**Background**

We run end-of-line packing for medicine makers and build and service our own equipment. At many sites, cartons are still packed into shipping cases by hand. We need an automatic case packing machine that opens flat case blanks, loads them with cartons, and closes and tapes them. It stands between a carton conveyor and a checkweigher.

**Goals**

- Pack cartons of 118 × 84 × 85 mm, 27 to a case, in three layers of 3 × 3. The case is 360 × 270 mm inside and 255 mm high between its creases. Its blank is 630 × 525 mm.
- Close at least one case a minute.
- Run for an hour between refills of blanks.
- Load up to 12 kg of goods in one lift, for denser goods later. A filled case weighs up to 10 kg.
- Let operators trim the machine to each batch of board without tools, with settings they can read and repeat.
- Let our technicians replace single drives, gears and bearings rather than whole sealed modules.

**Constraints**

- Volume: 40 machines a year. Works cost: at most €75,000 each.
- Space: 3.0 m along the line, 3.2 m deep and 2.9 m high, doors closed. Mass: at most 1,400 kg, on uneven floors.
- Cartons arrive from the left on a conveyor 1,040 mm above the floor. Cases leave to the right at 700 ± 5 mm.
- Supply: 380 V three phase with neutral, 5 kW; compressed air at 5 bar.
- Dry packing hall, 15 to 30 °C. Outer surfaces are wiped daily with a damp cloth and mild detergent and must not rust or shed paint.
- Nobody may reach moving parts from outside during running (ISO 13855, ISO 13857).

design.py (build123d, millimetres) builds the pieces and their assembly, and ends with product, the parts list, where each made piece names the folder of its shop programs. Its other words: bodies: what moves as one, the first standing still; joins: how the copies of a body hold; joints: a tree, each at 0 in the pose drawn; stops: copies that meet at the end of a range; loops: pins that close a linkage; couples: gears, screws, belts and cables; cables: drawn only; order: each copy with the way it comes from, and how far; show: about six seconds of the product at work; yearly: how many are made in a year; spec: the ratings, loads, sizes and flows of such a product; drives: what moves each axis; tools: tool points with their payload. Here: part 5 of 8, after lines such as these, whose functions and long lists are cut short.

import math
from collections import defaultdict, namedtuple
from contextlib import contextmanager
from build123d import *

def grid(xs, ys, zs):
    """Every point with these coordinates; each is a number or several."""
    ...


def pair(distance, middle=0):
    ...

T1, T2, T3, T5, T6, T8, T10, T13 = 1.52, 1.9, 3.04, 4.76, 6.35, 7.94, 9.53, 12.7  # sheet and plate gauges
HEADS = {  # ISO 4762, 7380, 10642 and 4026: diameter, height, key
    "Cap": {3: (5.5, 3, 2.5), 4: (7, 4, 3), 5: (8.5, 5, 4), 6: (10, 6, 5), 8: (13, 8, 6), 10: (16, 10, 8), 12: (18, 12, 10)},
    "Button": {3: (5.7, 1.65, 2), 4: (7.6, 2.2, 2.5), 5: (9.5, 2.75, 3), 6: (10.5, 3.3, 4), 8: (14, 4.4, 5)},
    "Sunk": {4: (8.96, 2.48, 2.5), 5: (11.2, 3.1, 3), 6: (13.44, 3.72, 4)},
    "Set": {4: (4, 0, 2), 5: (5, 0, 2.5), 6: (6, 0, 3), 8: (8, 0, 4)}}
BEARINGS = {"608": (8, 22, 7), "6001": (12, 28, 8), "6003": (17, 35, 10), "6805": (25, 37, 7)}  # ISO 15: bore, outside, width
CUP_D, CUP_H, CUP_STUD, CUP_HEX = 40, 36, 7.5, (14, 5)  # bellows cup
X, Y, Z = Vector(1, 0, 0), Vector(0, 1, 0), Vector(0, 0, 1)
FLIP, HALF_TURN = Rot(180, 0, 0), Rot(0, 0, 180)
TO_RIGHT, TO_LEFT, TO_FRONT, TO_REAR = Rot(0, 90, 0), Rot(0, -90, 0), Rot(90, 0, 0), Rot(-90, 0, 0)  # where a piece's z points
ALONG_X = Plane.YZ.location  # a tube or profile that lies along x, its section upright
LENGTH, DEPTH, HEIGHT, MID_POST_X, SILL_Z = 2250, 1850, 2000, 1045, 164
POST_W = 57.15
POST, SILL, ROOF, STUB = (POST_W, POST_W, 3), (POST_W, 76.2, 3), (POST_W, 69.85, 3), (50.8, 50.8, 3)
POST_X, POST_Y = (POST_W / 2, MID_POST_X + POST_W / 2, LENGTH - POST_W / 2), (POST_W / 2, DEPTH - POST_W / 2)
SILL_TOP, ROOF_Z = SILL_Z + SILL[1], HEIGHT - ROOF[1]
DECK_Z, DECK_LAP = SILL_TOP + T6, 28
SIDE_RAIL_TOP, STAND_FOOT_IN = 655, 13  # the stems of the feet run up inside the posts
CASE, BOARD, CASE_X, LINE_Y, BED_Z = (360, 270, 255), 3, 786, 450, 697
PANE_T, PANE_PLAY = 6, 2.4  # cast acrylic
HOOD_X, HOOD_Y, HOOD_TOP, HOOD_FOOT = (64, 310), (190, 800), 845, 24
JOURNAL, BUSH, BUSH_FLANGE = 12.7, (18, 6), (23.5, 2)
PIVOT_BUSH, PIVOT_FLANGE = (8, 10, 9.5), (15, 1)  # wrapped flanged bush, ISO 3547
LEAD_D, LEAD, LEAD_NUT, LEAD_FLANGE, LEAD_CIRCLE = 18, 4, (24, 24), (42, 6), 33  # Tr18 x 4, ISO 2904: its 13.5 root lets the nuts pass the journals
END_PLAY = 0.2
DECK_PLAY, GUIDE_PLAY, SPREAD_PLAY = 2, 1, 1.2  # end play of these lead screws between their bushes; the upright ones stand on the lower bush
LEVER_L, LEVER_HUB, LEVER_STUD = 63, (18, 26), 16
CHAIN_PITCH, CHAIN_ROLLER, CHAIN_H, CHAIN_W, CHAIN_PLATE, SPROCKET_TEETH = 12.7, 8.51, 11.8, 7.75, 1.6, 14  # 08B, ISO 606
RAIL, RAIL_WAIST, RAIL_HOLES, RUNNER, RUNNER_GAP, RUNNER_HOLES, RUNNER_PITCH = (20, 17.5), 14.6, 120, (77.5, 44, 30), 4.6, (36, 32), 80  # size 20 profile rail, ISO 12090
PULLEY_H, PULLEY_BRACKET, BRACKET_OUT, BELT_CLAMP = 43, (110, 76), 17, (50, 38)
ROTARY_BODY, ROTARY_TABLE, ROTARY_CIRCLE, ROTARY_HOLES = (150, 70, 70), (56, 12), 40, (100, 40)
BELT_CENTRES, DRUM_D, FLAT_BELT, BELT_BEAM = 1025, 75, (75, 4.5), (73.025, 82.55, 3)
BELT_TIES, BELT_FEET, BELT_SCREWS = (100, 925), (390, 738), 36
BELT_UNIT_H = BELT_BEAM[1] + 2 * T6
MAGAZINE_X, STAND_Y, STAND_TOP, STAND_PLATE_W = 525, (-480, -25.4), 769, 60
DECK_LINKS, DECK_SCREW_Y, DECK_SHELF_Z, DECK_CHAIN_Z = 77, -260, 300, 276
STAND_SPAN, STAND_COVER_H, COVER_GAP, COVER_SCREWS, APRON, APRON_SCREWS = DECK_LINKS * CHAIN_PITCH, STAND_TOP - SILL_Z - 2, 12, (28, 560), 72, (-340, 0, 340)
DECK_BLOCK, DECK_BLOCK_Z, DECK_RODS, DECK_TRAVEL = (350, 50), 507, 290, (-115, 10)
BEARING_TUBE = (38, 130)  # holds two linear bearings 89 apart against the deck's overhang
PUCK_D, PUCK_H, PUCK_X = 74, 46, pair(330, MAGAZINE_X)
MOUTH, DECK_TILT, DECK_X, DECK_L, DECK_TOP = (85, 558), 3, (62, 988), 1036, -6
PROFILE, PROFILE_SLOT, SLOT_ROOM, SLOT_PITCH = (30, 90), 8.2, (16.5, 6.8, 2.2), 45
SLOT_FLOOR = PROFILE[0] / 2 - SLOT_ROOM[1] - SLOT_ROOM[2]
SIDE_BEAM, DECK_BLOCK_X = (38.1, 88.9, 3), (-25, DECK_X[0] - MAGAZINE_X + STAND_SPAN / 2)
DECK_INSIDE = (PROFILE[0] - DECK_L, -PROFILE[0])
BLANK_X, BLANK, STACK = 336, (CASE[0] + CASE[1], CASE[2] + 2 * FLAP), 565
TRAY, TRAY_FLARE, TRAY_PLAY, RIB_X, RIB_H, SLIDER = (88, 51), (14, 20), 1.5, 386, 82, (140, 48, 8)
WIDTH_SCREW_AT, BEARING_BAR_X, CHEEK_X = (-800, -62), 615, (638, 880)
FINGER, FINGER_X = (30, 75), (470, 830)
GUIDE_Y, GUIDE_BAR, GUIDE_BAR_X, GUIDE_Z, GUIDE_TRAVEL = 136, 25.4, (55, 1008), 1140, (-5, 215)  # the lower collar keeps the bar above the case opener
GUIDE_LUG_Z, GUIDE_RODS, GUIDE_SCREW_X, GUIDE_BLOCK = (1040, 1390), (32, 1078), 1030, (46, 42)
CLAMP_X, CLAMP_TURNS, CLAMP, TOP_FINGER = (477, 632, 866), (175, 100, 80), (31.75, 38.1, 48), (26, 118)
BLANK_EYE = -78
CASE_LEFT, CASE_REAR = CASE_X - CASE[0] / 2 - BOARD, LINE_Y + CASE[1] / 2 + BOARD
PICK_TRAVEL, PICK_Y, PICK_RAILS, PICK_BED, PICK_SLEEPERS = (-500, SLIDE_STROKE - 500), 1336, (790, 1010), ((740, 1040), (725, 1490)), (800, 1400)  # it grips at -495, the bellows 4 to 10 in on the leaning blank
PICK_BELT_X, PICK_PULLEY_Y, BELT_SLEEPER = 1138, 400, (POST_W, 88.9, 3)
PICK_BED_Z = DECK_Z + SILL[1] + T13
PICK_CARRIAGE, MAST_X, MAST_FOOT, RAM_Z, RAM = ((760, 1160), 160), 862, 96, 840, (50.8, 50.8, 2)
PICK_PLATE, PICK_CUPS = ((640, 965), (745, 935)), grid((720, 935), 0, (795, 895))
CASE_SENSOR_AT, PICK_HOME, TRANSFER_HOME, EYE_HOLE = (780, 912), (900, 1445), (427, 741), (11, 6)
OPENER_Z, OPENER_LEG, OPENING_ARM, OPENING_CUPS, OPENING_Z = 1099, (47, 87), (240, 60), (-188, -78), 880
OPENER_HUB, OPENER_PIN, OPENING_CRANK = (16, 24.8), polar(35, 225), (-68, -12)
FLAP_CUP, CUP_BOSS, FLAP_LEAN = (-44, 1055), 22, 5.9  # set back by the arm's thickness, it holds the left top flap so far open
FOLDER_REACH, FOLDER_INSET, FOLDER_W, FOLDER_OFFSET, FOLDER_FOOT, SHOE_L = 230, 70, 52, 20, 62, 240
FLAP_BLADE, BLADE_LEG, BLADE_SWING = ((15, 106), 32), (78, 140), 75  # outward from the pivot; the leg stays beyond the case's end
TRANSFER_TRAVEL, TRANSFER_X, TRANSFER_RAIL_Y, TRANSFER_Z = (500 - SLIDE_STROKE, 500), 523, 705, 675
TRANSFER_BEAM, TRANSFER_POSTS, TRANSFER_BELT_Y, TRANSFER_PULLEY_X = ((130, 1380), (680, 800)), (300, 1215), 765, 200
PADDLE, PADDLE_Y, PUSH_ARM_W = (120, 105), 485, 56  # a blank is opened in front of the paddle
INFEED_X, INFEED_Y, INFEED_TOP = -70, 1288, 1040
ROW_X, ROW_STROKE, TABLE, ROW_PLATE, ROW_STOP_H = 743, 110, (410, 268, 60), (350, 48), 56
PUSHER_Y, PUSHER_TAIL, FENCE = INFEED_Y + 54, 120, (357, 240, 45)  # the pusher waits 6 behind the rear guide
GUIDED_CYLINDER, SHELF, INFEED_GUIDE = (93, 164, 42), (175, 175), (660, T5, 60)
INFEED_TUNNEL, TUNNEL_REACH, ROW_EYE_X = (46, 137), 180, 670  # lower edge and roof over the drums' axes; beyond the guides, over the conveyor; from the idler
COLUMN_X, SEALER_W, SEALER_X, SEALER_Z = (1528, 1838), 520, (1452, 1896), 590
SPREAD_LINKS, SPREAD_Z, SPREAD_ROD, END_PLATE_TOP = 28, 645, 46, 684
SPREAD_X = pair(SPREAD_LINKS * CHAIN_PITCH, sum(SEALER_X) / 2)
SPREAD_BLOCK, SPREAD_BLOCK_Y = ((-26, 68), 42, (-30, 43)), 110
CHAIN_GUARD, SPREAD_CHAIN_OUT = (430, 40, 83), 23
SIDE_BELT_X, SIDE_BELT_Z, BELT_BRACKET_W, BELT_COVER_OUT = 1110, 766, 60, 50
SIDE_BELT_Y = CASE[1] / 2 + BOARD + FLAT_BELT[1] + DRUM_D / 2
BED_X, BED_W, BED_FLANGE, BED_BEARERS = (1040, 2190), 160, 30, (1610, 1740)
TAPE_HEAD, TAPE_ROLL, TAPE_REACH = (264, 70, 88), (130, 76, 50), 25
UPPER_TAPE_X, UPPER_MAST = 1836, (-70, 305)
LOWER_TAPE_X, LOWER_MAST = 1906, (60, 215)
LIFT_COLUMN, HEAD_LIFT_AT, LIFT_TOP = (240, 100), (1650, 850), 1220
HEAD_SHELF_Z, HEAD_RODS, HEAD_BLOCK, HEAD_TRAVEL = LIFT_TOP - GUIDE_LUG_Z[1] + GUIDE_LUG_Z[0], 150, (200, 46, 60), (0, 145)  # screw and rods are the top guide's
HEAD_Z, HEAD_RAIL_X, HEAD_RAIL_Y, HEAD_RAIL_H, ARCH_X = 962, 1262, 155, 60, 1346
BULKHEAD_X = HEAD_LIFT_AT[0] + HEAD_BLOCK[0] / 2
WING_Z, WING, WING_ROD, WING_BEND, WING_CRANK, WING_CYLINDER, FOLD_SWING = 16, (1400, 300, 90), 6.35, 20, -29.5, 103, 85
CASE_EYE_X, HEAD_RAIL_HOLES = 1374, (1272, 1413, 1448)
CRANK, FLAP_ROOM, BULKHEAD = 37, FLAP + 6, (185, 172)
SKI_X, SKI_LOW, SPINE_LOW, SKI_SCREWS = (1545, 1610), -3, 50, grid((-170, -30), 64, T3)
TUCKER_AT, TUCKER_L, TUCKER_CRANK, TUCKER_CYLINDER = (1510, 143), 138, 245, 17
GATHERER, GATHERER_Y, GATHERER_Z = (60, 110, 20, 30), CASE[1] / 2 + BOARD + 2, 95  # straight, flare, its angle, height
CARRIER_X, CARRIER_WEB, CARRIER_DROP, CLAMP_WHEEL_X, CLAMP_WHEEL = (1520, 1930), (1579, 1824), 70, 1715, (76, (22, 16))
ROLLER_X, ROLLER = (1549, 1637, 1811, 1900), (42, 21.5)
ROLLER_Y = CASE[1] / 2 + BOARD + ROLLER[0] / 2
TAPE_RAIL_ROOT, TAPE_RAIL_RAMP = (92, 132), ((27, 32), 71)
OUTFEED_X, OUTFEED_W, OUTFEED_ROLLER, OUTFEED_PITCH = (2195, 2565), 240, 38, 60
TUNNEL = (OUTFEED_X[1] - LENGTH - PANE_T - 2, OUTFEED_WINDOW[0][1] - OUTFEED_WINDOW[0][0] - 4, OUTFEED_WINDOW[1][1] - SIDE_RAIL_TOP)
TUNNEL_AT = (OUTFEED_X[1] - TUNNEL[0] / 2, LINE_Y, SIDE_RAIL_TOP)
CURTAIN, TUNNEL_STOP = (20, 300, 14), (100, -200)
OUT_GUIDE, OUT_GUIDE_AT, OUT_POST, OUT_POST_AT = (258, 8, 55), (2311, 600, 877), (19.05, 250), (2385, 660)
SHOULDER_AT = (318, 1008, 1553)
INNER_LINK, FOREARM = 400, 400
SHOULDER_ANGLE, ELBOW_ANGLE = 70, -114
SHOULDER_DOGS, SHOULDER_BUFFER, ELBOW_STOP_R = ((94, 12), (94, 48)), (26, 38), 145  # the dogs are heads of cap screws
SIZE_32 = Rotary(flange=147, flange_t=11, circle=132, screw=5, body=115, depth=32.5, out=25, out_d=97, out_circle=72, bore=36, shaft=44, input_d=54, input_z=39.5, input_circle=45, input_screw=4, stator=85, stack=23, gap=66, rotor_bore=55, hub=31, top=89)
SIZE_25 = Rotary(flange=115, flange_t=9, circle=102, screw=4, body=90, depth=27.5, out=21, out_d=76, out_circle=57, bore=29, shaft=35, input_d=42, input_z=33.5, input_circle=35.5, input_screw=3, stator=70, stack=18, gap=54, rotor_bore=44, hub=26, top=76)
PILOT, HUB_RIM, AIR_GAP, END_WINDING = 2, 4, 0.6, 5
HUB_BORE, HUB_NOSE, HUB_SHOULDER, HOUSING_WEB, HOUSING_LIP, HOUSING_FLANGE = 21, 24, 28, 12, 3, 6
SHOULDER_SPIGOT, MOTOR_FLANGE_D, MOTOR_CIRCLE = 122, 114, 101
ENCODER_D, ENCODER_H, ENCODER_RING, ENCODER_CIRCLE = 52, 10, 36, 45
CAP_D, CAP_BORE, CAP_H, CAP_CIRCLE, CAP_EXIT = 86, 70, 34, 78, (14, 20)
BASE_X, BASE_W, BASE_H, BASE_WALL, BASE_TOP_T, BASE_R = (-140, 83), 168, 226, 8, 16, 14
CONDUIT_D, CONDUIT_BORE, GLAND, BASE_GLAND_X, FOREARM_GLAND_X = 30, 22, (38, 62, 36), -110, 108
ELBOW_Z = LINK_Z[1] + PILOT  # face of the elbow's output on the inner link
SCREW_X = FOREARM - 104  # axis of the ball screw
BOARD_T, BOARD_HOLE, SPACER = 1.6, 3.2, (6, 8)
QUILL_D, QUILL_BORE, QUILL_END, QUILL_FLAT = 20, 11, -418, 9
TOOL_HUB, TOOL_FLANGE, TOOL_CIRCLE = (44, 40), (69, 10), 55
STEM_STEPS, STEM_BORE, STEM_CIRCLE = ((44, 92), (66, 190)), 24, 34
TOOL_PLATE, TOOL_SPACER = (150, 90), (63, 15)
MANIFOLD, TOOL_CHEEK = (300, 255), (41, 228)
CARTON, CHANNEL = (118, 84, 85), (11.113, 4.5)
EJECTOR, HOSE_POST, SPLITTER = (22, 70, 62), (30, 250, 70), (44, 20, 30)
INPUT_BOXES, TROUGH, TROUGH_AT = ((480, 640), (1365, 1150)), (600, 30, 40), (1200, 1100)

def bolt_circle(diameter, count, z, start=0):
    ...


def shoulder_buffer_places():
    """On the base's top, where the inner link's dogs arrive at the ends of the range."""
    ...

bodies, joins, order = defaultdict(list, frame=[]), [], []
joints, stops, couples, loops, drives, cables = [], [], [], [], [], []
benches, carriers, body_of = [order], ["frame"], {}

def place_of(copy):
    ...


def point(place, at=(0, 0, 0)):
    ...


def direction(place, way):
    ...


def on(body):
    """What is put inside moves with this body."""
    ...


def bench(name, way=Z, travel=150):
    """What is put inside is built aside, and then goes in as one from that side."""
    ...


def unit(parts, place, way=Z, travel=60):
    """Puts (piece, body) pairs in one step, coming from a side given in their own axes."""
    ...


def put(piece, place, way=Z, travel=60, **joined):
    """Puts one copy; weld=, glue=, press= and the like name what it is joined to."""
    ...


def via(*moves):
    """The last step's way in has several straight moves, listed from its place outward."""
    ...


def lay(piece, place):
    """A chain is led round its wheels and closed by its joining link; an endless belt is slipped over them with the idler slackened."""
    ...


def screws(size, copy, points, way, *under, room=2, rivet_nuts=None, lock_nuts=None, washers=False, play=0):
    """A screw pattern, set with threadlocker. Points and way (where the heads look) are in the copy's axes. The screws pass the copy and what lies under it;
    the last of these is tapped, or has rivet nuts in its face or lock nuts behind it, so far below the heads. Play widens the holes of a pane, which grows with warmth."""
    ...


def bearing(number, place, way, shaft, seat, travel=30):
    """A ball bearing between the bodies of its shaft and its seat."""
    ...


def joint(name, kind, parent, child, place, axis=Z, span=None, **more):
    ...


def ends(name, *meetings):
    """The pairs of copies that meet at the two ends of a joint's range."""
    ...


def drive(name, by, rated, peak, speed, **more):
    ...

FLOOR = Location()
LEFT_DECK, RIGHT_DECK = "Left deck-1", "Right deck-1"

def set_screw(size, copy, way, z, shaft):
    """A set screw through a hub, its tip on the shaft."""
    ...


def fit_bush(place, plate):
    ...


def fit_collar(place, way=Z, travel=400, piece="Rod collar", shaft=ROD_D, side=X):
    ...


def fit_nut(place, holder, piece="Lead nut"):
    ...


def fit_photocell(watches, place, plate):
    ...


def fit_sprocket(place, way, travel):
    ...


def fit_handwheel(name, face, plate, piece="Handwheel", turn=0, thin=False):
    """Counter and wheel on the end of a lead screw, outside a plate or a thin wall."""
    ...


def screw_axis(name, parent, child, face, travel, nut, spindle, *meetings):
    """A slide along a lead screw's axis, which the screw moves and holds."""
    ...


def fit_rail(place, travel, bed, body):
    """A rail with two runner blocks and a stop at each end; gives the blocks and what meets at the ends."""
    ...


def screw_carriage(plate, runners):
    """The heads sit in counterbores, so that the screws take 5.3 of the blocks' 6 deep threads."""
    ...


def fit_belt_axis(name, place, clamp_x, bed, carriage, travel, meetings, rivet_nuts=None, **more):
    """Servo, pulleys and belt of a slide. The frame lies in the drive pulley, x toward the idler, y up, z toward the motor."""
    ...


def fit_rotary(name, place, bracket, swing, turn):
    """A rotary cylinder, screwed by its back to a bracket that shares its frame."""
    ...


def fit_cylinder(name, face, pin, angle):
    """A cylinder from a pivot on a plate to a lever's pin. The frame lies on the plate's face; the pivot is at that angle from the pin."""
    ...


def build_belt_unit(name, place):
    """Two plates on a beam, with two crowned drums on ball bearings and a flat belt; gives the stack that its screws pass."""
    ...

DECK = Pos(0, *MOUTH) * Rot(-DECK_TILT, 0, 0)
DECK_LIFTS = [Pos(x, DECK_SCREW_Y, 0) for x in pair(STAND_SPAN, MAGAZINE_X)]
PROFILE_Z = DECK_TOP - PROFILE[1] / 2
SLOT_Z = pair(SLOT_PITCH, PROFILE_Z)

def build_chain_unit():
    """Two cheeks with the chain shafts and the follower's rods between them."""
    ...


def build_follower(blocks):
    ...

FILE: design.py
def build_deck():
    along, middle = direction(DECK, Y), -DECK_L / 2
    wheel = DECK * Plane((DECK_X[0], *WIDTH_SCREW_AT), x_dir=Y, z_dir=-X).location
    profiles = [put("Mouth profile", DECK * Pos(DECK_X[0], -PROFILE[0] / 2, PROFILE_Z) * ALONG_X)]
    with bench("chain unit", -along):
        cheeks, blocks = build_chain_unit()
    bar = put("Bearing bar", DECK * Pos(BEARING_BAR_X, 0, 0), -X)
    fit_bush(DECK * Pos(BEARING_BAR_X, *WIDTH_SCREW_AT) * TO_LEFT, bar)
    with on("tray"), bench("tray rib", -X):
        rib = put("Tray rib", DECK * Pos(RIB_X, 0, 0))
        nut = fit_nut(DECK * Pos(RIB_X + T10, *WIDTH_SCREW_AT) * ALONG_X, rib)
        reach = DECK_L - 2 * (PROFILE[0] - SLOT_ROOM[1] - SLOT_ROOM[2]) - SLIDER[1] - 2 * END_PLAY
        sliders = [put("Tray slider", DECK * Pos(RIB_X + T10 / 2, y, SLOT_Z[1]) * turn, -Z) for y, turn in zip(pair(reach, middle), (FLOOR, HALF_TURN))]
        for slider in sliders:
            screws("Cap M4x16", slider, grid(0, (-3, 15), -SLIDER[2] / 2), -Z, rib)
        spindle, = unit([("Width screw", "width screw")], wheel * Pos(0, 0, -SIDE_BEAM[0] - BUSH_FLANGE[1] - END_PLAY), Z, 300)
    beams, plugs = [], []
    for name, x in zip(("Left", "Right"), pair(DECK_X[1] - DECK_X[0] - SIDE_BEAM[0], MAGAZINE_X)):
        with bench(f"{name.lower()} deck beam", X if beams else -X):
            beams.append(put(f"{name} deck beam", DECK * Pos(x, DECK_INSIDE[0] + T10, DECK_TOP - SIDE_BEAM[1] / 2) * TO_REAR))
            plugs.append((x, [put("Beam end", place_of(beams[-1]) * Pos(0, 0, z), way, weld=beams[-1]) for z, way in ((DECK_L - 2 * (PROFILE[0] + T10), Z), (-T10, -Z))]))
            if name == "Left":
                fit_bush(wheel * Pos(0, 0, -SIDE_BEAM[0]) * FLIP, beams[0])
    profiles.append(put("Front profile", DECK * Pos(DECK_X[0], PROFILE[0] / 2 - DECK_L, PROFILE_Z) * ALONG_X, -X))
    for end, (profile, side) in enumerate(zip(profiles, (1, -1))):
        for x, held in [*((x, two[end]) for x, two in plugs), *zip((x + T13 / 2 for x in (BEARING_BAR_X, *CHEEK_X)), (bar, *cheeks))]:
            screws("Cap M5x30", profile, grid(side * SLOT_FLOOR, pair(SLOT_PITCH), x - DECK_X[0]), X * side, held)
    fit_handwheel("width", wheel, beams[0], thin=True)
    with on("tray"):
        wall = BLANK_X - TRAY_PLAY - 2 * T3  # the stack stands clear of the bend
        screws("Sunk M4x16", put("Left tray", DECK * Pos(wall, middle, -T3)), grid(RIB_X + T10 / 2 - wall, (-400, -200, 0, 200, 400), T3), Z, rib)
    screws("Button M6x16", put("Right tray", DECK * Pos(BLANK_X + BLANK[0] + TRAY_PLAY + T2, middle, DECK_TOP) * HALF_TURN), grid(9.3, (-460, 0, 460), T2), Z, beams[1], rivet_nuts=T2)
    for x in FINGER_X:
        screws("Button M5x12", put("Lower finger", DECK * Pos(x, 0, 13 - FINGER[1] / 2) * TO_REAR), grid(pair(14), 13 - FINGER[1] / 2 - PROFILE_Z, T5), Z, profiles[0])
    build_follower(blocks)
    edges = pair(SLIDER[0], RIB_X + T10 / 2)
    screw_axis("width", "deck", "tray", wheel, (edges[1] - BEARING_BAR_X, edges[0] - DECK_X[0] - SIDE_BEAM[0]), nut, spindle, (sliders[0], bar), (sliders[0], beams[0]))

def build_magazine():
    faces = [lift * Pos(0, 0, STAND_TOP + T10) for lift in DECK_LIFTS]
    shafts, nuts, slides, spindles, rods, wheels = ("deck screw", "deck twin screw"), [], [], [], [], []
    for k, lift in enumerate(DECK_LIFTS):
        screws("Cap M6x65", put("Chain puck", Pos(PUCK_X[k], DECK_SCREW_Y, SILL_TOP + T2)), [(0, 0, PUCK_H)], Z, "Stand floor-1", rivet_nuts=PUCK_H, washers=True)
        fit_bush(lift * Pos(0, 0, DECK_SHELF_Z + T10), f"Lift shelf-{k + 1}")
        wheels += unit([("Sprocket", shafts[k])], lift * Pos(0, 0, DECK_CHAIN_Z), X * (2 * k - 1), 80)
    with bench("magazine deck", Z, 560):
        with on("deck"):
            build_deck()
        for k, (lift, name, piece) in enumerate(zip(DECK_LIFTS, ("Left", "Right"), ("Deck screw", "Deck twin screw"))):
            at = lift * Pos(0, 0, DECK_BLOCK_Z) * Rot(0, 0, 180 * k)
            with on("deck"), bench(f"{name.lower()} lift block", X * (2 * k - 1)):
                slides.append(put("Deck lift block", at))
                nuts.append(fit_nut(at * FLIP * Rot(0, 0, 90), slides[k]))
                for y in pair(DECK_RODS):
                    tube = put("Bearing tube", at * Pos(0, y, 0), glue=slides[k])  # retaining compound
                    for seat in (FLIP, Pos(0, 0, BEARING_TUBE[1])):
                        put("Linear bearing", place_of(tube) * seat, glue=tube)
            screws("Cap M6x65", slides[k], grid(DECK_BLOCK_X[0], (-110, -60, 60, 110), DECK_BLOCK[1] / 2), -X, f"{name} deck beam-1", rivet_nuts=DECK_BLOCK_X[1] - DECK_BLOCK_X[0])
            spindles += unit([(piece, shafts[k])], faces[k] * Pos(0, 0, -T10 - BUSH_FLANGE[1] - DECK_PLAY), Z, 320)
            rods.append([put("Deck rod", lift * Pos(0, y, STAND_TOP), travel=350) for y in pair(DECK_RODS)])
        at = DECK_LIFTS[1] * Pos(0, DECK_RODS / 2, DECK_BLOCK_Z)
        collars = fit_collar(at * Pos(0, 0, DECK_TRAVEL[0]) * FLIP), fit_collar(at * Pos(0, 0, BEARING_TUBE[1] + DECK_TRAVEL[1]))
    for k, name in enumerate(("Left", "Right")):
        with bench(f"{name.lower()} stand top"):
            top = put("Stand top", faces[k] * Pos(0, 0, -T10))
            fit_bush(place_of(top) * FLIP, top)
        for n, y in enumerate(STAND_Y):
            screws("Button M6x16", top, grid(pair(28), y - DECK_SCREW_Y, T10), Z, f"Stand cap-{2 * k + n + 1}")
        for y, rod in zip(pair(DECK_RODS), rods[k]):
            screws("Sunk M6x20", top, [(0, y, T10)], Z, rod)
    fit_handwheel("deck", faces[0], "Stand top-1")
    screw_axis("deck", "frame", "deck", faces[0], DECK_TRAVEL, nuts[0], spindles[0], *(("Bearing tube-3", collar) for collar in collars))
    joint(shafts[1], "hinge", "frame", shafts[1], faces[1], -Z)
    couples.append({"follows": shafts[1], "drive": shafts[0], "ratio": 1, "between": wheels[::-1], "belt": lay("Deck chain", DECK_LIFTS[0] * Pos(0, 0, DECK_CHAIN_Z))})
    couples.append({"follows": "deck", "drive": shafts[1], "ratio": LEAD / 360, "between": [nuts[1], spindles[1]]})
    for wheel in wheels:
        set_screw("M6x8", wheel, Y, 14, JOURNAL)


def cover_stand():
    for k, x in enumerate(pair(STAND_SPAN, MAGAZINE_X)):
        cover = put("Stand cover", Pos(x, STAND_Y[0], (SILL_Z + STAND_TOP) / 2) * Rot(0, 180 * k, 0), -X)
        screws("Button M4x10", cover, grid(pair(COVER_SCREWS[0]), -STUB[1] / 2 - T1, pair(COVER_SCREWS[1])), -Y, f"Stand post-{2 * k + 2}")
        joins.append([cover, f"Stand post-{2 * k + 1}", "weld"])  # tacked at the rear


def build_top_guide():
    face, low = Pos(GUIDE_SCREW_X, GUIDE_Y, GUIDE_LUG_Z[1] + T10), GUIDE_Z - GUIDE_BLOCK[1]
    fit_bush(Pos(GUIDE_SCREW_X, GUIDE_Y, GUIDE_LUG_Z[0] + T10), "Right lower lug-1")
    with on("top guide"), bench("top guide", Z, 20):
        bar, slides = put("Guide bar", Pos(GUIDE_BAR_X[0], GUIDE_Y, GUIDE_Z + GUIDE_BAR / 2) * ALONG_X), []
        for name, x, along in zip(("Left", "Right"), GUIDE_RODS, (22, GUIDE_BAR_X[1] - GUIDE_BAR_X[0] - 18)):
            slides.append(put(f"{name} guide block", Pos(x, GUIDE_Y, GUIDE_Z), -Z))
            put("Linear bearing", place_of(slides[-1]), glue=slides[-1])
            screws("Cap M5x40", bar, grid(0, GUIDE_BAR / 2, pair(18, along)), Y, slides[-1])
        nut = fit_nut(Pos(GUIDE_SCREW_X, GUIDE_Y, low) * FLIP, slides[1])
        spindle, = unit([("Guide screw", "top guide screw")], face * Pos(0, 0, -T10 - BUSH_FLANGE[1] - GUIDE_PLAY), Z, 120)
        for x, turn in zip(CLAMP_X, CLAMP_TURNS):
            clamp = put("Finger clamp", Pos(x, GUIDE_Y, GUIDE_Z + (GUIDE_BAR + END_PLAY) / 2), Y)
            screws("Sunk M4x16", put("Top finger", place_of(clamp) * Pos(0, -(GUIDE_BAR + END_PLAY) / 2, 0) * TO_FRONT), [(-6, 18, T5), (6, 18, T5), (0, -18, T5)], Z, clamp)  # flush, so that no blank catches
            put("Clamp lever", Pos(x, GUIDE_Y + 5, GUIDE_Z + GUIDE_BAR + LEVER_STUD) * Rot(0, 0, turn))
        fit_photocell("first blank", place_of("Top finger-3") * Pos(0, BLANK_EYE + EYE_HOLE[1], 0) * Rot(0, 180, 0), "Top finger-3")  # the feed runs only until a blank stands at the mouth
        with on("frame"):
            rods = [put("Guide rod", Pos(x, GUIDE_Y, GUIDE_LUG_Z[1]), travel=120) for x in GUIDE_RODS]
            lower = fit_collar(Pos(GUIDE_RODS[1], GUIDE_Y, low + GUIDE_TRAVEL[0]) * FLIP)
            upper = fit_collar(Pos(GUIDE_RODS[1], GUIDE_Y, GUIDE_Z + GUIDE_TRAVEL[1]))
    left = put("Left upper lug", Pos(GUIDE_RODS[0], GUIDE_Y, GUIDE_LUG_Z[1]))
    with bench("guide head", travel=80):
        lug = put("Right upper lug", Pos(GUIDE_RODS[1], GUIDE_Y, GUIDE_LUG_Z[1]))
        fit_bush(face * Pos(0, 0, -T10) * FLIP, lug)
    for k, (plate, rod) in enumerate(zip((left, lug), rods)):
        screws("Cap M6x16", plate, grid(pair(28, POST_X[k] - GUIDE_RODS[k]), POST_W + STUB[1] / 2 - GUIDE_Y, T10), Z, f"Stand cap-{k + 5}")
        screws("Sunk M6x20", plate, [(0, 0, T10)], Z, rod)
    fit_handwheel("top guide", face, lug, "Crank wheel", 80)
    screw_axis("top guide", "frame", "top guide", face, GUIDE_TRAVEL, nut, spindle, (slides[1], lower), (slides[1], upper))


# ---- Erector, transfer and collator
OPENER = Pos(CASE_LEFT, CASE_REAR, OPENER_Z)
PICK_FACE = Pos(MAST_X, CASE_REAR + CUP_H, RAM_Z)
PICK_DRIVE = Pos(PICK_BELT_X, PICK_PULLEY_Y, PICK_BED_Z + PULLEY_H) * ALONG_X
TRANSFER_DRIVE = Pos(TRANSFER_PULLEY_X, TRANSFER_BELT_Y, TRANSFER_Z + PULLEY_H) * TO_FRONT
INFEED = Pos(INFEED_X, INFEED_Y + BELT_UNIT_H / 2, INFEED_TOP - DRUM_D / 2 - FLAT_BELT[1]) * TO_FRONT
ROW_CYLINDER = Pos(ROW_X, PUSHER_Y + T5 + 12, INFEED_TOP + T8)


def weld_erector():
    for y in PICK_SLEEPERS:
        put("Pick sleeper", Pos(PICK_BED[0][0], y, DECK_Z + SILL[1] / 2) * ALONG_X, Y, weld=LEFT_DECK)
    put("Hose trough", Pos(*TROUGH_AT, DECK_Z), weld=RIGHT_DECK)
    put("Belt sleeper", Pos(PICK_BELT_X - 4, PICK_PULLEY_Y - PULLEY_BRACKET[0] / 2, DECK_Z + BELT_SLEEPER[1] / 2) * TO_REAR, -Y, weld=RIGHT_DECK)
    for x, deck in zip(TRANSFER_POSTS, (LEFT_DECK, RIGHT_DECK)):
        at = Pos(x, sum(TRANSFER_BEAM[1]) / 2, 0)
        put("Transfer pad", at * Pos(0, 0, TRANSFER_Z - T13), weld=put("Transfer post", at * Pos(0, 0, DECK_Z), weld=deck))
    for x in BELT_FEET:
        post = put("Infeed post", Pos(INFEED_X + x, INFEED_Y + BELT_UNIT_H / 2 + T13 + STUB[0] / 2, DECK_Z), weld=LEFT_DECK)
        put("Infeed pad", INFEED * Pos(x, 0, 0), weld=post)
    put("Cylinder shelf", ROW_CYLINDER * Pos(0, SHELF[1] / 2 - 4, -T8), weld=post)


def build_folders():
    """Four units round the case, each turned a quarter on. Thin blades fold the short flaps and hold them from the case's ends;
    the shoes close the long flaps under them and carry the case, and the blades then draw out endwise."""
    for k, side in enumerate(("right", "rear", "left", "front")):
        name, long_flap = f"{side} folder", k % 2
        pivot = Pos(CASE_X, LINE_Y, BED_Z - FOLDER_REACH) * Rot(0, 0, 90 * k) * Pos(CASE[long_flap] / 2 - FOLDER_INSET, 0, 0)
        at = pivot * Plane((0, -FOLDER_OFFSET, 0), x_dir=Z, z_dir=-Y).location
        with bench(name):
            bracket = put("Folder bracket", at)
            table = fit_rotary(name, at, bracket, (-90, 0) if long_flap else (0, BLADE_SWING), 0 if long_flap else -BLADE_SWING)
            with on(name):
                with bench(f"{name} arm", direction(at, Z)):
                    arm = put("Folder arm" if long_flap else "Blade arm", place_of(table))
                    if long_flap:
                        put("Folder shoe", pivot * Pos(0, 0, FOLDER_REACH), weld=arm)
                screws("Cap M6x16", arm, bolt_circle(ROTARY_CIRCLE, 4, T5 if long_flap else T3, 45), Z, table, washers=not long_flap)
        screws("Button M5x12", bracket, grid(DECK_Z - BED_Z + FOLDER_REACH + T6, pair(44), -ROTARY_TABLE[1] - ROTARY_BODY[2] - FOLDER_FOOT + 16), X, LEFT_DECK)


def build_pick_axis():
    middle = [sum(span) / 2 for span in PICK_BED]
    bed = put("Pick bed", Pos(*middle, PICK_BED_Z))
    for k, y in enumerate(PICK_SLEEPERS):
        screws("Cap M6x25", bed, grid((-70, 0, 70), y - middle[1], 0), Z, f"Pick sleeper-{k + 1}", rivet_nuts=T13)
    fit_photocell("pick home", Pos(*PICK_HOME, PICK_BED_Z), bed)
    rails = [fit_rail(Pos(x, PICK_Y, PICK_BED_Z) * Rot(0, 0, 90), PICK_TRAVEL, bed, "pick") for x in PICK_RAILS]
    with on("pick"):
        carriage = put("Pick carriage", Pos(MAST_X, PICK_Y, PICK_BED_Z + RUNNER[2]))
        screw_carriage(carriage, rails[0][0] + rails[1][0])
    fit_belt_axis("pick", PICK_DRIVE, PICK_Y - PICK_PULLEY_Y, "Belt sleeper-1", carriage, PICK_TRAVEL, rails[0][1], rivet_nuts=T5, after={"opening arm": 90})
    return carriage


def build_pick_head(carriage):
    bolts = grid(pair(MAST_FOOT - 20), pair(MAST_FOOT - 20), T6)
    with on("pick"):
        with bench("pick head"):
            foot = put("Ram flange", place_of(carriage) * Pos(0, 0, T13))
            mast = put("Pick mast", place_of(foot) * Pos(0, 0, T6) * Rot(0, 0, -90), weld=foot)
            nose = PICK_FACE * Plane((0, T13, 0), x_dir=-Z, z_dir=Y).location
            flange = put("Ram flange", nose, -Z, weld=put("Pick ram", nose * Pos(0, 0, T6), -Z, weld=mast))
            plate = put("Pick plate", PICK_FACE, -Y)
            screws("Cap M6x16", flange, bolts, Z, plate)
            for piece, y, way, turn in (("Suction cup", 0, -Y, TO_REAR), ("Air fitting", T13, Y, TO_REAR)):
                unit([(piece, None, Pos(*at) * turn) for at in PICK_CUPS], Pos(0, CASE_REAR + CUP_H + y, 0), way)
            screws("Cap M4x16", put("Ejector", PICK_FACE * Pos(-80, T13, 0) * TO_REAR), grid(0, pair(EJECTOR[1] - 12), 6), Z, plate)
            screws("Cap M4x20", put("Air splitter", PICK_FACE * Pos(-190, T13, 0) * TO_REAR), grid(pair(SPLITTER[0] - 12), 0, SPLITTER[2] / 2), Z, plate)
            fit_photocell("case", Pos(CASE_SENSOR_AT[0], CASE_REAR + CUP_H + T13, CASE_SENSOR_AT[1]) * TO_REAR * Rot(0, 0, -90), plate)
            screws("Cap M6x25", put("Opener bracket", OPENER), grid(pair(20, sum(OPENER_LEG) / 2), CUP_H + T13 / 2, 0), Z, plate)
            with on("opening arm"), bench("opening arm"):
                hub = put("Opening hub", OPENER)
                crank = put("Opening crank", OPENER, weld=hub)
                put("Cup boss", Pos(CASE_LEFT - CUP_H - T13, CASE_REAR + FLAP_CUP[0], FLAP_CUP[1]) * ALONG_X, -Z, weld=crank)
                for seat in (Pos(0, 0, PIVOT_FLANGE[1]) * FLIP, Pos(0, 0, OPENER_HUB[1] - PIVOT_FLANGE[1])):
                    put("Pivot bush", OPENER * seat, travel=12, press=hub)
                arm = put("Opening arm", Pos(CASE_LEFT - CUP_H, CASE_REAR, OPENING_Z) * ALONG_X, -X)
                screws("Cap M6x16", crank, grid(-CUP_H - T13 - T6, pair(30, sum(OPENING_CRANK) / 2), pair(36, OPENING_Z - OPENER_Z)), -X, arm)
                for piece, z, way in (("Suction cup", 0, Z), ("Air fitting", -T13, -Z)):
                    unit([(piece, None, Pos(*at) * FLIP) for at in (*grid(OPENING_CUPS, 0, z), (FLAP_CUP[0], FLAP_CUP[1] - OPENING_Z, z - T13))], place_of(arm), way)
            put("Pivot screw 8x25", OPENER)
            joint("opening arm", "hinge", "pick", "opening arm", OPENER * Pos(0, 0, OPENER_HUB[1] / 2), -Z, (0, 90))
            fit_cylinder("opening arm", OPENER, OPENER_PIN, 90)
        screws("Cap M6x16", foot, bolts, Z, carriage)


def build_transfer():
    middle = [sum(span) / 2 for span in TRANSFER_BEAM]
    beam = put("Transfer beam", Pos(*middle, TRANSFER_Z))
    for k, x in enumerate(TRANSFER_POSTS):
        screws("Sunk M6x20", beam, grid(pair(36, x - middle[0]), pair(92), 0), Z, f"Transfer pad-{k + 1}")
    fit_photocell("transfer home", Pos(*TRANSFER_HOME, TRANSFER_Z) * Rot(0, 0, 90), beam)
    at = Pos(TRANSFER_X, TRANSFER_RAIL_Y, TRANSFER_Z)
    runners, meetings = fit_rail(at, TRANSFER_TRAVEL, beam, "transfer")
    with on("transfer"):
        arm = put("Transfer arm", at * Pos(0, 0, RUNNER[2]))
        screw_carriage(arm, runners)
        screws("Sunk M4x16", put("Transfer paddle", Pos(CASE_LEFT, PADDLE_Y, TRANSFER_Z + RUNNER[2]), X), grid(0, (-42, 0, 42), T13 / 2), X, arm)
    fit_belt_axis("transfer", TRANSFER_DRIVE, TRANSFER_X - TRANSFER_PULLEY_X, beam, arm, TRANSFER_TRAVEL, meetings)
    hood = put("Hood", Pos(HOOD_X[0], HOOD_Y[0], DECK_Z), travel=520)
    screws("Button M5x12", hood, grid((30, HOOD_X[1] - HOOD_X[0] - 30), -15, T1), Z, LEFT_DECK)
    screws("Button M5x12", hood, grid((110, 180), HOOD_Y[1] - HOOD_Y[0] + T1, TRANSFER_Z - T13 / 2 - DECK_Z), Y, beam)


def build_collator():
    front, first = INFEED * Pos(0, 0, BELT_UNIT_H), ROW_X - INFEED_X - 1.5 * CARTON[0] - 8
    with bench("infeed conveyor"):
        stack = build_belt_unit("infeed belt", INFEED)
        guide = put("Front infeed guide", front)
        screws("Cap M6x100", guide, grid(pair(BELT_SCREWS, BELT_TIES[0]), 0, INFEED_GUIDE[1]), Z, *stack)
        screws("Button M4x10", put("Rear infeed guide", INFEED, -Z), grid((60, 320, 580), 27, -INFEED_GUIDE[1]), -Z, stack[2])
    via(Z * 200, X * -1200)
    with bench("collating table", -Y, 60):
        table = put("Collating table", front * Pos(first, 0, 0))
        stop = put("Row stop", Pos(ROW_X + 1.5 * CARTON[0], INFEED_Y + BELT_UNIT_H / 2, INFEED_TOP), weld=table)
    screws("Cap M6x100", table, grid(pair(BELT_SCREWS, BELT_TIES[1] - first), 0, T5), Z, *stack, room=TABLE[1] + 10)
    screws("Cap M6x110", guide, grid(pair(BELT_SCREWS, BELT_FEET[0]), 0, INFEED_GUIDE[1]), Z, *stack, "Infeed pad-1")
    screws("Cap M6x110", table, grid(pair(BELT_SCREWS, BELT_FEET[1] - first), 0, T5), Z, *stack, "Infeed pad-2", room=TABLE[1] + 10)
    tunnel = put("Infeed tunnel", INFEED, Y)
    for wall, z, way in ((guide, BELT_UNIT_H + INFEED_GUIDE[1] + T3, Z), ("Rear infeed guide-1", -INFEED_GUIDE[1] - T3, -Z)):
        screws("Cap M4x8", tunnel, grid((200, 580), INFEED_TUNNEL[0] + 14, z), way, wall)
    fit_photocell("last carton", INFEED * Pos(ROW_EYE_X, INFEED_TUNNEL[1] + T3, BELT_UNIT_H / 2) * TO_REAR, tunnel)
    fit_photocell("first carton", place_of(stop) * Pos(T5, -BELT_UNIT_H / 2, 34) * ALONG_X, stop)
    body, yoke = unit([("Row cylinder", None), ("Row cylinder yoke", "row pusher")], ROW_CYLINDER)
    screws("Cap M5x40", body, grid(pair(32), (30, GUIDED_CYLINDER[1] - 30), GUIDED_CYLINDER[2] - 10), Z, "Cylinder shelf-1")
    with on("row pusher"):
        plate = put("Row pusher", ROW_CYLINDER * Pos(0, -12, ROW_PLATE[1] / 2 - 4) * TO_FRONT)
        via(Z * 200)
        screws("Sunk M4x16", plate, grid(pair(32), pair(20, GUIDED_CYLINDER[2] / 2 + 4 - ROW_PLATE[1] / 2), T5), Z, yoke)
    joint("row pusher", "slide", "frame", "row pusher", ROW_CYLINDER * Pos(0, 0, GUIDED_CYLINDER[2] / 2), -Y, (0, ROW_STROKE))
    drive("row pusher", (body, yoke), 245, 290, 300)


# ---- Sealer
SEALER = Pos(sum(SEALER_X) / 2, LINE_Y, SEALER_Z)
SIDES = (("Near", -1), ("Far", 1))
HEAD = Pos(0, LINE_Y, HEAD_Z)
CASE_TOP = BED_Z + CASE[2] + BOARD


def weld_sealer():
    at = Pos(sum(COLUMN_X) / 2, LINE_Y, DECK_Z)
    front = put("Sealer column", at, weld=RIGHT_DECK)
    table = put("Sealer table", SEALER, weld=(front, put("Sealer column", at * HALF_TURN, -Y, weld=(front, RIGHT_DECK))))
    for x in BED_BEARERS:
        put("Bed bearer", Pos(x, LINE_Y, SEALER_Z + T8), weld=table)
    put("Nose bearer", Pos(TRANSFER_POSTS[1], LINE_Y, BED_Z - T3) * ALONG_X, weld="Transfer post-2")
    put("Column shelf", Pos(*HEAD_LIFT_AT, HEAD_SHELF_Z), -Y, 110, weld=put("Lift column", Pos(*HEAD_LIFT_AT, DECK_Z), weld=RIGHT_DECK))


def fit_tape_head(name, place, mast, way, travel):
    rollers = f"{name.lower()} tape rollers"
    with bench(f"{name.lower()} tape head", direction(place, way), travel):
        head, sprung = unit([(f"{name} tape head", None), ("Tape rollers", rollers)], place)
        put("Tape roll", place * Pos(mast[0], 0, mast[1]) * TO_FRONT, -Z, press=head)
    joint(rollers, "slide", carriers[-1], rollers, place * Pos(TAPE_HEAD[0] / 2, 0, 8), (X + Z).normalized(), (0, round(TAPE_REACH * math.sqrt(2), 1)), holds_by=[head, sprung])  # by the unit's own spring
    return head


def build_spreader():
    """Two screws with a right and a left hand, chained together, carry the side belts toward each other."""
    front, shafts, inside = LINE_Y - SEALER_W / 2, ("spread twin screw", "spread screw"), SEALER_W / 2 - T13
    slides, nuts, spindles, rods, plates = {}, {}, [], [], []
    with bench("spreader"):
        for k, (x, piece) in enumerate(zip(SPREAD_X, ("Spread twin screw", "Spread screw"))):
            axis = Pos(x, LINE_Y, SPREAD_Z)
            if k == 0:
                plates.append(put("Spread end plate", SEALER * Pos(0, -inside - T13 / 2, T8)))
                for seat in SPREAD_X:
                    fit_bush(Pos(seat, front + T13, SPREAD_Z) * TO_REAR, plates[0])
            with bench(shafts[k], Y):
                spindles += unit([(piece, shafts[k])], axis * Pos(0, BUSH_FLANGE[1] + SPREAD_PLAY - inside, 0) * TO_FRONT)
                for name, side in SIDES:
                    at, inward = axis * Pos(0, side * SPREAD_BLOCK_Y, 0) * Rot(0, 0, 180 * k), side * (2 * k - 1)
                    face = at * Pos(0, inward * SPREAD_BLOCK[1] / 2, 0) * Rot(-90 * inward, 0, 0)
                    with on(f"{name.lower()} side"), bench(f"{name.lower()} spread block {k + 1}", Y * side, 300):
                        slides[side, k] = put("Spread block", at)
                        nuts[side, k] = fit_nut(face, slides[side, k], "Lead nut" if side < 0 else "Left lead nut")
                        put("Linear bearing", face * Pos(SPREAD_ROD, 0, 0), glue=slides[side, k])
                rods.append(put("Spread rod", axis * Pos(SPREAD_ROD * (1 - 2 * k), 0, 0) * TO_REAR, travel=400))
        with bench("rear end plate", Y):
            plates.append(put("Spread end plate", SEALER * HALF_TURN * Pos(0, -inside - T13 / 2, T8)))
            for seat in SPREAD_X:
                fit_bush(Pos(seat, LINE_Y + inside, SPREAD_Z) * TO_FRONT, plates[1])
        for plate, step in zip(plates, (1, -1)):
            for x, rod in zip(pair(SPREAD_LINKS * CHAIN_PITCH - 2 * SPREAD_ROD), rods[::step]):
                screws("Sunk M6x20", plate, [(x, -T13 / 2, SPREAD_Z - SEALER_Z - T8)], -Y, rod)
    for plate, y in zip(plates, pair(SEALER_W - T13)):
        for x in pair(SEALER_X[1] - SEALER_X[0] - 30):
            screws("Cap M6x25", "Sealer table-1", [(x, y, 0)], -Z, plate)
    wheels = []
    for x, shaft in zip(SPREAD_X, shafts):
        with on(shaft):
            wheels.append(fit_sprocket(Pos(x, front - SPREAD_CHAIN_OUT, SPREAD_Z) * HALF_TURN * TO_FRONT, -Z, 100))
    chain = lay("Spread chain", Pos(SPREAD_X[0], front - SPREAD_CHAIN_OUT, SPREAD_Z) * TO_FRONT)
    guard = put("Chain guard", Pos(sum(SEALER_X) / 2, front, END_PLATE_TOP), -Y)
    screws("Button M5x12", guard, grid(pair(200), T13 / 2, T2), Z, plates[0])
    face = Pos(SPREAD_X[1], front - CHAIN_GUARD[1], SPREAD_Z) * TO_FRONT * HALF_TURN
    fit_handwheel("spread", face, guard, thin=True)
    travel = (BED_W / 2 - SPREAD_BLOCK_Y + SPREAD_BLOCK[1] / 2, inside - SPREAD_BLOCK_Y - SPREAD_BLOCK[1] / 2)
    screw_axis("spread", "frame", "near side", face, travel, nuts[-1, 1], spindles[1], (slides[-1, 1], "Case bed-1"), (slides[-1, 1], plates[0]))
    joint("far spread", "slide", "frame", "far side", Pos(point(place_of(nuts[1, 1]))), Y, travel)
    ends("far spread", (slides[1, 1], "Case bed-1"), (slides[1, 1], plates[1]))
    joint(shafts[0], "hinge", "frame", shafts[0], Pos(SPREAD_X[0], front, SPREAD_Z), Y)
    couples.extend([{"follows": shafts[0], "drive": shafts[1], "ratio": 1, "between": wheels, "belt": chain},
                    {"follows": "spread", "drive": shafts[0], "ratio": LEAD / 360, "between": [nuts[-1, 0], spindles[0]]},
                    *({"follows": "far spread", "drive": shafts[k], "ratio": LEAD / 360, "left": True, "between": [nuts[1, k], spindles[k]]} for k in range(2))])
    return slides


def build_side_belts():
    slides = build_spreader()
    with bench("case bed", travel=300):
        bed = put("Case bed", Pos(BED_X[0], LINE_Y, BED_Z))
        head = fit_tape_head("Lower", Pos(LOWER_TAPE_X, LINE_Y, BED_Z) * FLIP, LOWER_MAST, Z, 60)
        for _, side in SIDES:
            screws("Button M5x12", bed, grid(pair(TAPE_HEAD[0] - 50, LOWER_TAPE_X - BED_X[0] + TAPE_HEAD[0] / 2), side * BED_W / 2, -20), Y * side, head)
    for name, side in SIDES:
        for bearer in ("Nose bearer-1", "Bed bearer-1", "Bed bearer-2"):
            screws("Button M5x12", bed, [(point(place_of(bearer)).X - BED_X[0], side * BED_W / 2, -20)], Y * side, bearer)
        at, turn = Pos(SIDE_BELT_X, LINE_Y + side * SIDE_BELT_Y, SIDE_BELT_Z), Rot(0, 0, 90 + 90 * side)
        with on(f"{name.lower()} side"):
            brackets = [put("Belt bracket", at * Pos(x, 0, 0) * turn) for x in BELT_FEET]
            for k, bracket in enumerate(brackets):
                screws("Button M6x16", bracket, grid(pair(BELT_SCREWS), pair(22, SIDE_BELT_Y - SPREAD_BLOCK_Y), SPREAD_Z + SPREAD_BLOCK[2][1] + T5 - SIDE_BELT_Z), Z, slides[side, k])
            with bench(f"{name.lower()} belt", travel=250):
                stack = build_belt_unit(f"{name.lower()} belt", at)
                cover = put(f"{name} belt cover", at * Pos(BELT_CENTRES / 2, 0, 0) * turn)
                for x in BELT_TIES:
                    screws("Cap M6x100", cover, grid(pair(BELT_SCREWS, side * (BELT_CENTRES / 2 - x)), 0, BELT_UNIT_H + T1), Z, *stack)
            for x, bracket in zip(BELT_FEET, brackets):
                screws("Cap M6x110", cover, grid(pair(BELT_SCREWS, side * (BELT_CENTRES / 2 - x)), 0, BELT_UNIT_H + T1), Z, *stack, bracket, lock_nuts=T1 + BELT_UNIT_H + T5)
                via(Z * -20, X * BELT_BRACKET_W * math.copysign(1, x - BELT_CENTRES / 2))


def build_head_frame():
    """Arch, folding wings, bulkhead and the two rails that join them."""
    arch = put("Head arch", HEAD * Pos(ARCH_X, 0, 0) * ALONG_X)
    for name, side in SIDES:
        wing, axis = f"{name.lower()} wing", HEAD * Pos(0, side * HEAD_RAIL_Y, WING_Z)
        gatherer = put("Flap gatherer", HEAD * Pos(ARCH_X, side * GATHERER_Y, GATHERER_Z) * Rot(90 - 90 * side, 0, 0), -Y)
        screws("Sunk M4x16", gatherer, grid(T13 / 2, 0, pair(14)), -Y, arch)
        fit_bush(axis * Pos(ARCH_X + T13, 0, 0) * ALONG_X, arch)
        face, outward = axis * Plane((ARCH_X, 0, 0), x_dir=-Y, z_dir=-X).location, 90 + 90 * side
        with on(wing):
            with bench(wing, X, 40):
                shaft = put("Wing shaft", axis * Pos(ARCH_X - 10, 0, 0) * ALONG_X)
                put("Wing bow", axis * Pos(WING[0], 0, 0), weld=shaft)
                fit_collar(axis * Pos(ARCH_X + T13 + BUSH_FLANGE[1] + END_PLAY, 0, 0) * ALONG_X, -Z, 50, "Shaft collar", JOURNAL, Y)
            crank = put("Wing crank", face * Pos(0, 0, 10 - T10) * Rot(0, 0, outward - side * WING_CRANK))
            for way in (-X, Y):
                set_screw("M5x8", crank, way, T10 / 2, JOURNAL)
        joint(wing, "hinge", "sealing head", wing, axis * Pos(WING[0], 0, 0), X * side, (0, FOLD_SWING))
        fit_cylinder(wing, face, polar(CRANK, outward - side * WING_CRANK), outward - side * WING_CYLINDER)
    with bench("bulkhead", X):
        bulkhead = put("Head bulkhead", HEAD * Pos(BULKHEAD_X, 0, 0) * ALONG_X)
        for y in pair(2 * HEAD_RAIL_Y):
            fit_bush(HEAD * Pos(BULKHEAD_X, y, WING_Z) * TO_LEFT, bulkhead)
        tape_rails = [put("Tape rail", Pos(BULKHEAD_X + T13, y, CASE_TOP + 20), X) for y in pair(TAPE_HEAD[1] + T13, LINE_Y)]
        for y, rail in zip(pair(TAPE_HEAD[1] + T13), tape_rails):
            screws("Cap M6x25", bulkhead, grid(y, pair(20, CASE_TOP + 20 + sum(TAPE_RAIL_ROOT) / 2 - HEAD_Z), 0), -Z, rail)
    for name, side in SIDES:
        y = side * (HEAD_RAIL_Y + T13 / 2)
        rail = put("Head rail", HEAD * Pos(BULKHEAD_X, y, 0), -Z, 80)
        screws("Cap M6x25", bulkhead, grid(y, pair(36, -HEAD_RAIL_H / 2), T13), Z, rail)
        screws("Cap M6x25", rail, grid(ARCH_X + T13 / 2 - BULKHEAD_X, -side * T13 / 2, pair(36, -HEAD_RAIL_H / 2)), Y * -side, arch)
        at = HEAD * Pos(CLAMP_WHEEL_X, side * (HEAD_RAIL_Y + T13), 0)
        carrier = put(f"{name} roller carrier", at, Y * side)
        screws("Button M6x16", carrier, [(CARRIER_WEB[0] + 22 - CLAMP_WHEEL_X, side * T5, -HEAD_RAIL_H / 2)], Y * side, rail)
        put("Clamp wheel", at * Plane((0, side * T5, -HEAD_RAIL_H / 2), z_dir=Y * side).location)
        for k, x in enumerate(ROLLER_X):
            roller, pin = f"{name.lower()} roller {k + 1}", HEAD * Pos(x, side * ROLLER_Y, -CARRIER_DROP) * FLIP
            unit([("Pressure roller", roller)], pin)
            put("Pivot screw 8x16", pin)
            joint(roller, "hinge", "sealing head", roller, pin * Pos(0, 0, 8))
    return bulkhead, rail, tape_rails

def build_sealing_head():
    lift, face = Pos(*HEAD_LIFT_AT, HEAD_Z), Pos(*HEAD_LIFT_AT, LIFT_TOP + T10)
    fit_bush(Pos(*HEAD_LIFT_AT, HEAD_SHELF_Z + T10), "Column shelf-1")
    with on("sealing head"), bench("sealing head", travel=380):
        bulkhead, far_rail, rails = build_head_frame()
        fit_photocell("case end", HEAD * Pos(CASE_EYE_X, HEAD_RAIL_Y + T13, -HEAD_RAIL_H / 2 - EYE_HOLE[1]) * TO_REAR, far_rail)
        with bench("head spine", Z, 200):
            spine = put("Head spine", HEAD * Pos(BULKHEAD_X, T3 / 2, 0) * TO_FRONT)
            screws("Button M5x12", put("Flap ski", place_of(spine)), SKI_SCREWS, Z, spine)
        screws("Cap M5x20", bulkhead, grid((T3 + T10) / 2, (80, 120, 160), T13), Z, spine)
        pivot = HEAD * Pos(TUCKER_AT[0], T3 / 2, TUCKER_AT[1]) * TO_FRONT
        with on("tucker"):
            tucker = put("Flap tucker", pivot * Pos(0, 0, 10 - T10))
            put("Pivot bush", place_of(tucker) * Pos(0, 0, T10), travel=12, press=tucker)
        put("Pivot screw 8x12", pivot * Pos(0, 0, -PIVOT_FLANGE[1]))
        joint("tucker", "hinge", "sealing head", "tucker", pivot * Pos(0, 0, 5), Z, (0, FOLD_SWING))
        fit_cylinder("tucker", pivot, polar(CRANK, TUCKER_CRANK), TUCKER_CYLINDER)
        head = fit_tape_head("Upper", Pos(UPPER_TAPE_X, LINE_Y, CASE_TOP), UPPER_MAST, Z, 60)
        for rail, (_, side) in zip(rails, SIDES):
            screws("Cap M5x20", rail, grid(pair(TAPE_HEAD[0] - 50, UPPER_TAPE_X + TAPE_HEAD[0] / 2 - BULKHEAD_X - T13), side * T13 / 2, 0), Y * side, head)
        slide = put("Head lift block", lift, -X)
        nut = fit_nut(lift * FLIP, slide)
        for x in pair(HEAD_RODS):
            for seat in (Pos(x, 0, HEAD_BLOCK[2]), Pos(x, 0, 0) * FLIP):
                put("Rod bush", lift * seat, press=slide)
        arm = put("Head arm", HEAD * Pos(BULKHEAD_X - HEAD_BLOCK[0] - T13, 0, 0) * ALONG_X, -Z)
        for plate, z, way in ((bulkhead, T13, Z), (arm, 0, -Z)):
            screws("Sunk M6x20", plate, grid(pair(32, HEAD_LIFT_AT[1] - LINE_Y), pair(38, HEAD_BLOCK[2] / 2), z), way, slide)
        screws("Cap M6x25", far_rail, grid(-HEAD_BLOCK[0] - T13 / 2, -T13 / 2, (-9, -33)), -Y, arm, room=60)
        spindle, = unit([("Guide screw", "head lift screw")], face * Pos(0, 0, -T10 - BUSH_FLANGE[1] - GUIDE_PLAY), Z, 170)
        with on("frame"):
            rods = [put("Guide rod", face * Pos(x, 0, -T10), travel=170) for x in pair(HEAD_RODS)]
            rod = lift * Pos(HEAD_RODS / 2, 0, 0) * Rot(0, 0, 90)
            collars = fit_collar(rod * Pos(0, 0, HEAD_TRAVEL[0]) * FLIP), fit_collar(rod * Pos(0, 0, HEAD_BLOCK[2] + HEAD_TRAVEL[1]))
    with bench("column top"):
        top = put("Column top", face * Pos(0, 0, -T10))
        fit_bush(place_of(top) * FLIP, top)
    for side, x, rod in zip((-1, 1), pair(HEAD_RODS), rods):
        screws("Button M5x12", "Lift column-1", grid(side * LIFT_COLUMN[0] / 2, pair(56, 8), LIFT_TOP + T10 / 2 - DECK_Z), X * side, top)
        screws("Sunk M6x20", top, [(x, 0, T10)], Z, rod)
    fit_handwheel("head lift", face, top, "Crank wheel", 180)
    screw_axis("head lift", "frame", "sealing head", face, HEAD_TRAVEL, nut, spindle, *((slide, collar) for collar in collars))


def build_outfeed():
    middle = Pos(sum(OUTFEED_X) / 2, LINE_Y, SIDE_RAIL_TOP)
    along, height = [OUTFEED_PITCH * (k - 2.5) for k in range(6)], BED_Z - OUTFEED_ROLLER / 2 - SIDE_RAIL_TOP
    cheeks = [put("Outfeed cheek", middle * Rot(0, 0, 90 - 90 * side) * Pos(0, OUTFEED_W / 2, 0)) for _, side in SIDES]
    for cheek, (_, side) in zip(cheeks, SIDES):
        screws("Button M6x16", cheek, grid(pair(28, side * (POST_X[2] - sum(OUTFEED_X) / 2)), 25, T5), Z, "Outfeed rail-1", rivet_nuts=T5)
    for k, x in enumerate(along):
        name, axis = f"outfeed roller {k + 1}", middle * Pos(x, 0, height) * TO_FRONT
        spindle, _ = unit([("Outfeed spindle", None), ("Outfeed roller", name)], axis, Y)
        for cheek, (_, side) in zip(cheeks, SIDES):
            screws("Button M6x16", cheek, [(side * x, T5, height)], Y, spindle)
        joint(name, "hinge", "frame", name, axis)
    post = put("Outfeed post", Pos(*OUT_POST_AT, SIDE_RAIL_TOP + T5))
    screws("Cap M8x20", cheeks[1], [(OUT_POST_AT[0] - sum(OUTFEED_X) / 2, OUT_POST_AT[1] - LINE_Y - OUTFEED_W / 2, 0)], -Z, post)
    rod = put("Outfeed rod", Pos(OUT_POST_AT[0], *OUT_GUIDE_AT[1:]) * TO_REAR, -Z, 80)
    put("Star knob", Pos(*OUT_POST_AT, OUT_GUIDE_AT[2] + JOURNAL / 2))
    screws("Sunk M6x20", put("Outfeed guide", Pos(*OUT_GUIDE_AT) * TO_FRONT), [(OUT_POST_AT[0] - OUT_GUIDE_AT[0], 0, OUT_GUIDE[1])], Z, rod)


def guard_outfeed():
    """A clear tunnel with a light curtain at its mouth, 375 from the belts and 530 from the knives: by ISO 13855 that allows 0.18 s to stop.
    The curtain is muted only while a case that the head's photocell has announced runs out."""
    at, (long, wide, high) = Pos(*TUNNEL_AT), TUNNEL
    middle, button = high - CURTAIN[1] / 2 - 11, at * Pos(*TUNNEL_STOP, high)
    with bench("outfeed tunnel", X, long + 20):
        hood = put("Outfeed tunnel", at)
        for _, side in SIDES:
            x = long / 2 - CURTAIN[0] / 2 - 3
            bar = put("Light curtain", at * Pos(x, side * wide / 2, middle) * Rot(0, 0, 90 + 90 * side) * TO_FRONT, -Z)
            screws("Cap M4x16", hood, grid(x, side * (wide / 2 + PANE_T), pair(CURTAIN[1] - 40, middle)), Y * side, bar)
        unit([("Stop body", None), ("Stop head", None)], button * Pos(0, 0, PANE_T))
        put("Button nut", button * FLIP)
    for k, (_, side) in enumerate(SIDES):
        screws("Button M5x12", hood, grid(pair(long - 70), side * (wide / 2 + PANE_T), 26), Y * side, f"Outfeed cheek-{k + 1}", play=1)


# ---- SCARA arm
ARM = Pos(*SHOULDER_AT)
SHOULDER_SEAT = ARM * Pos(0, 0, BASE_H + HOUSING_FLANGE) * FLIP
LINK = ARM * Pos(0, 0, BASE_H + HOUSING_FLANGE + SIZE_32.out) * Rot(0, 0, SHOULDER_ANGLE)
FORE = LINK * Pos(INNER_LINK, 0, ELBOW_Z + SIZE_25.out) * Rot(0, 0, ELBOW_ANGLE)
LIFT, WRIST = FORE * Pos(SCREW_X, 0, 0), FORE * Pos(FOREARM, 0, 0)
QUILL = WRIST * Rot(0, 0, -SHOULDER_ANGLE - ELBOW_ANGLE)
TOOL = QUILL * Pos(0, 0, QUILL_END)
STEM_Z = -TOOL_FLANGE[1] - STEM_STEPS[-1][1]
CARRIER_Z = STEM_Z - T10 - TOOL_SPACER[1] - T6
LID_Z = CARRIER_Z - TOOL_CHEEK[0] - T6
MANIFOLD_Z = LID_Z - T13


def fit_reducer(name, family, size, seat, output_body):
    """A strain wave unit with the rotor's hub screwed to its input and the rotor bonded on."""
    title = name.capitalize()
    case, output, generator = unit([(f"{title} reducer", None), (f"{title} output", output_body), (f"{title} wave generator", f"{name} rotor")], seat)
    with on(f"{name} rotor"):
        hub = put(f"{family} rotor hub", seat)
        screws(f"Cap M{size.input_screw}x{size.hub + 4}", hub, bolt_circle(size.input_circle, 6, size.input_z + size.hub), Z, generator)
        rotor = put(f"{family} rotor", seat * Pos(0, 0, size.input_z + HUB_RIM), travel=70, glue=hub)
    return case, output, generator, hub, rotor


def fit_stator(name, family, size, seat):
    housing = put(f"{family} motor housing", seat)
    inner, outer = bearing("6805", seat * Pos(0, 0, size.top - HOUSING_LIP - BEARINGS["6805"][2]), -Z, f"{name} rotor", None, 100)
    joins.append([outer, housing, "press"])
    return housing, put(f"{family} stator", seat * Pos(0, 0, size.input_z + HUB_RIM), -Z, 90, glue=housing), inner


def fit_encoder(size, seat, housing, hub, inner, cap):
    top = seat * Pos(0, 0, size.top)
    joins.append([inner, hub, "press"])
    ring, reader = unit([("Encoder ring", body_of[hub]), ("Encoder reader", None)], top)
    joins.append([ring, hub, "glue"])
    screws("Cap M3x16", reader, bolt_circle(ENCODER_CIRCLE, 2, ENCODER_H, 90), Z, housing)
    with bench(f"cap of {housing.lower()}", direction(top, Z), 60):
        lid = put(cap, top)
        put("Lead bush", top * Pos(-CAP_D / 2, 0, CAP_EXIT[1]) * TO_LEFT, press=lid)
    screws("Cap M3x40", lid, bolt_circle(CAP_CIRCLE, 3, CAP_H), Z, housing)


def fit_forearm_joint(name, seat, arm, output_body, cap):
    size = SIZE_25
    with bench(f"{name} gear", -Z):
        case, output, generator, hub, rotor = fit_reducer(name, "Joint", size, seat, output_body)
    screws("Cap M4x20", case, bolt_circle(size.circle, 12, -size.flange_t, 15), -Z, arm)
    with bench(f"{name} motor"):
        housing, stator, inner = fit_stator(name, "Joint", size, seat)
    screws("Sunk M4x16", housing, bolt_circle(MOTOR_CIRCLE, 4, size.top), Z, arm)
    fit_encoder(size, seat, housing, hub, inner, cap)
    joint(f"{name} rotor", "hinge", "forearm", f"{name} rotor", seat)
    return output, generator, (stator, rotor)


def fit_board(piece, place, holes, under):
    spacers = [put("Board spacer", place * Pos(x, y, 0)) for x, y, _ in holes]
    board = put(piece, place * Pos(0, 0, SPACER[1]))
    screws("Cap M3x16", board, holes, Z, under)
    return board, spacers


def fit_gland(place, under):
    screws("Cap M4x16", put("Conduit gland", place), grid(0, pair(GLAND[1] - 13), 6), Z, under)


def stop_angle(radius, screw, buffer):
    """Between a cap screw's head and a buffer that touch on one circle."""
    return 2 * math.degrees(math.asin((HEADS["Cap"][screw][0] + buffer[0]) / 4 / radius))


def fit_shoulder_buffers(base):
    for at in shoulder_buffer_places():
        screws("Cap M12x40", put("Shoulder buffer", ARM * Pos(at)), [(0, 0, SHOULDER_BUFFER[1] - 12)], Z, base)
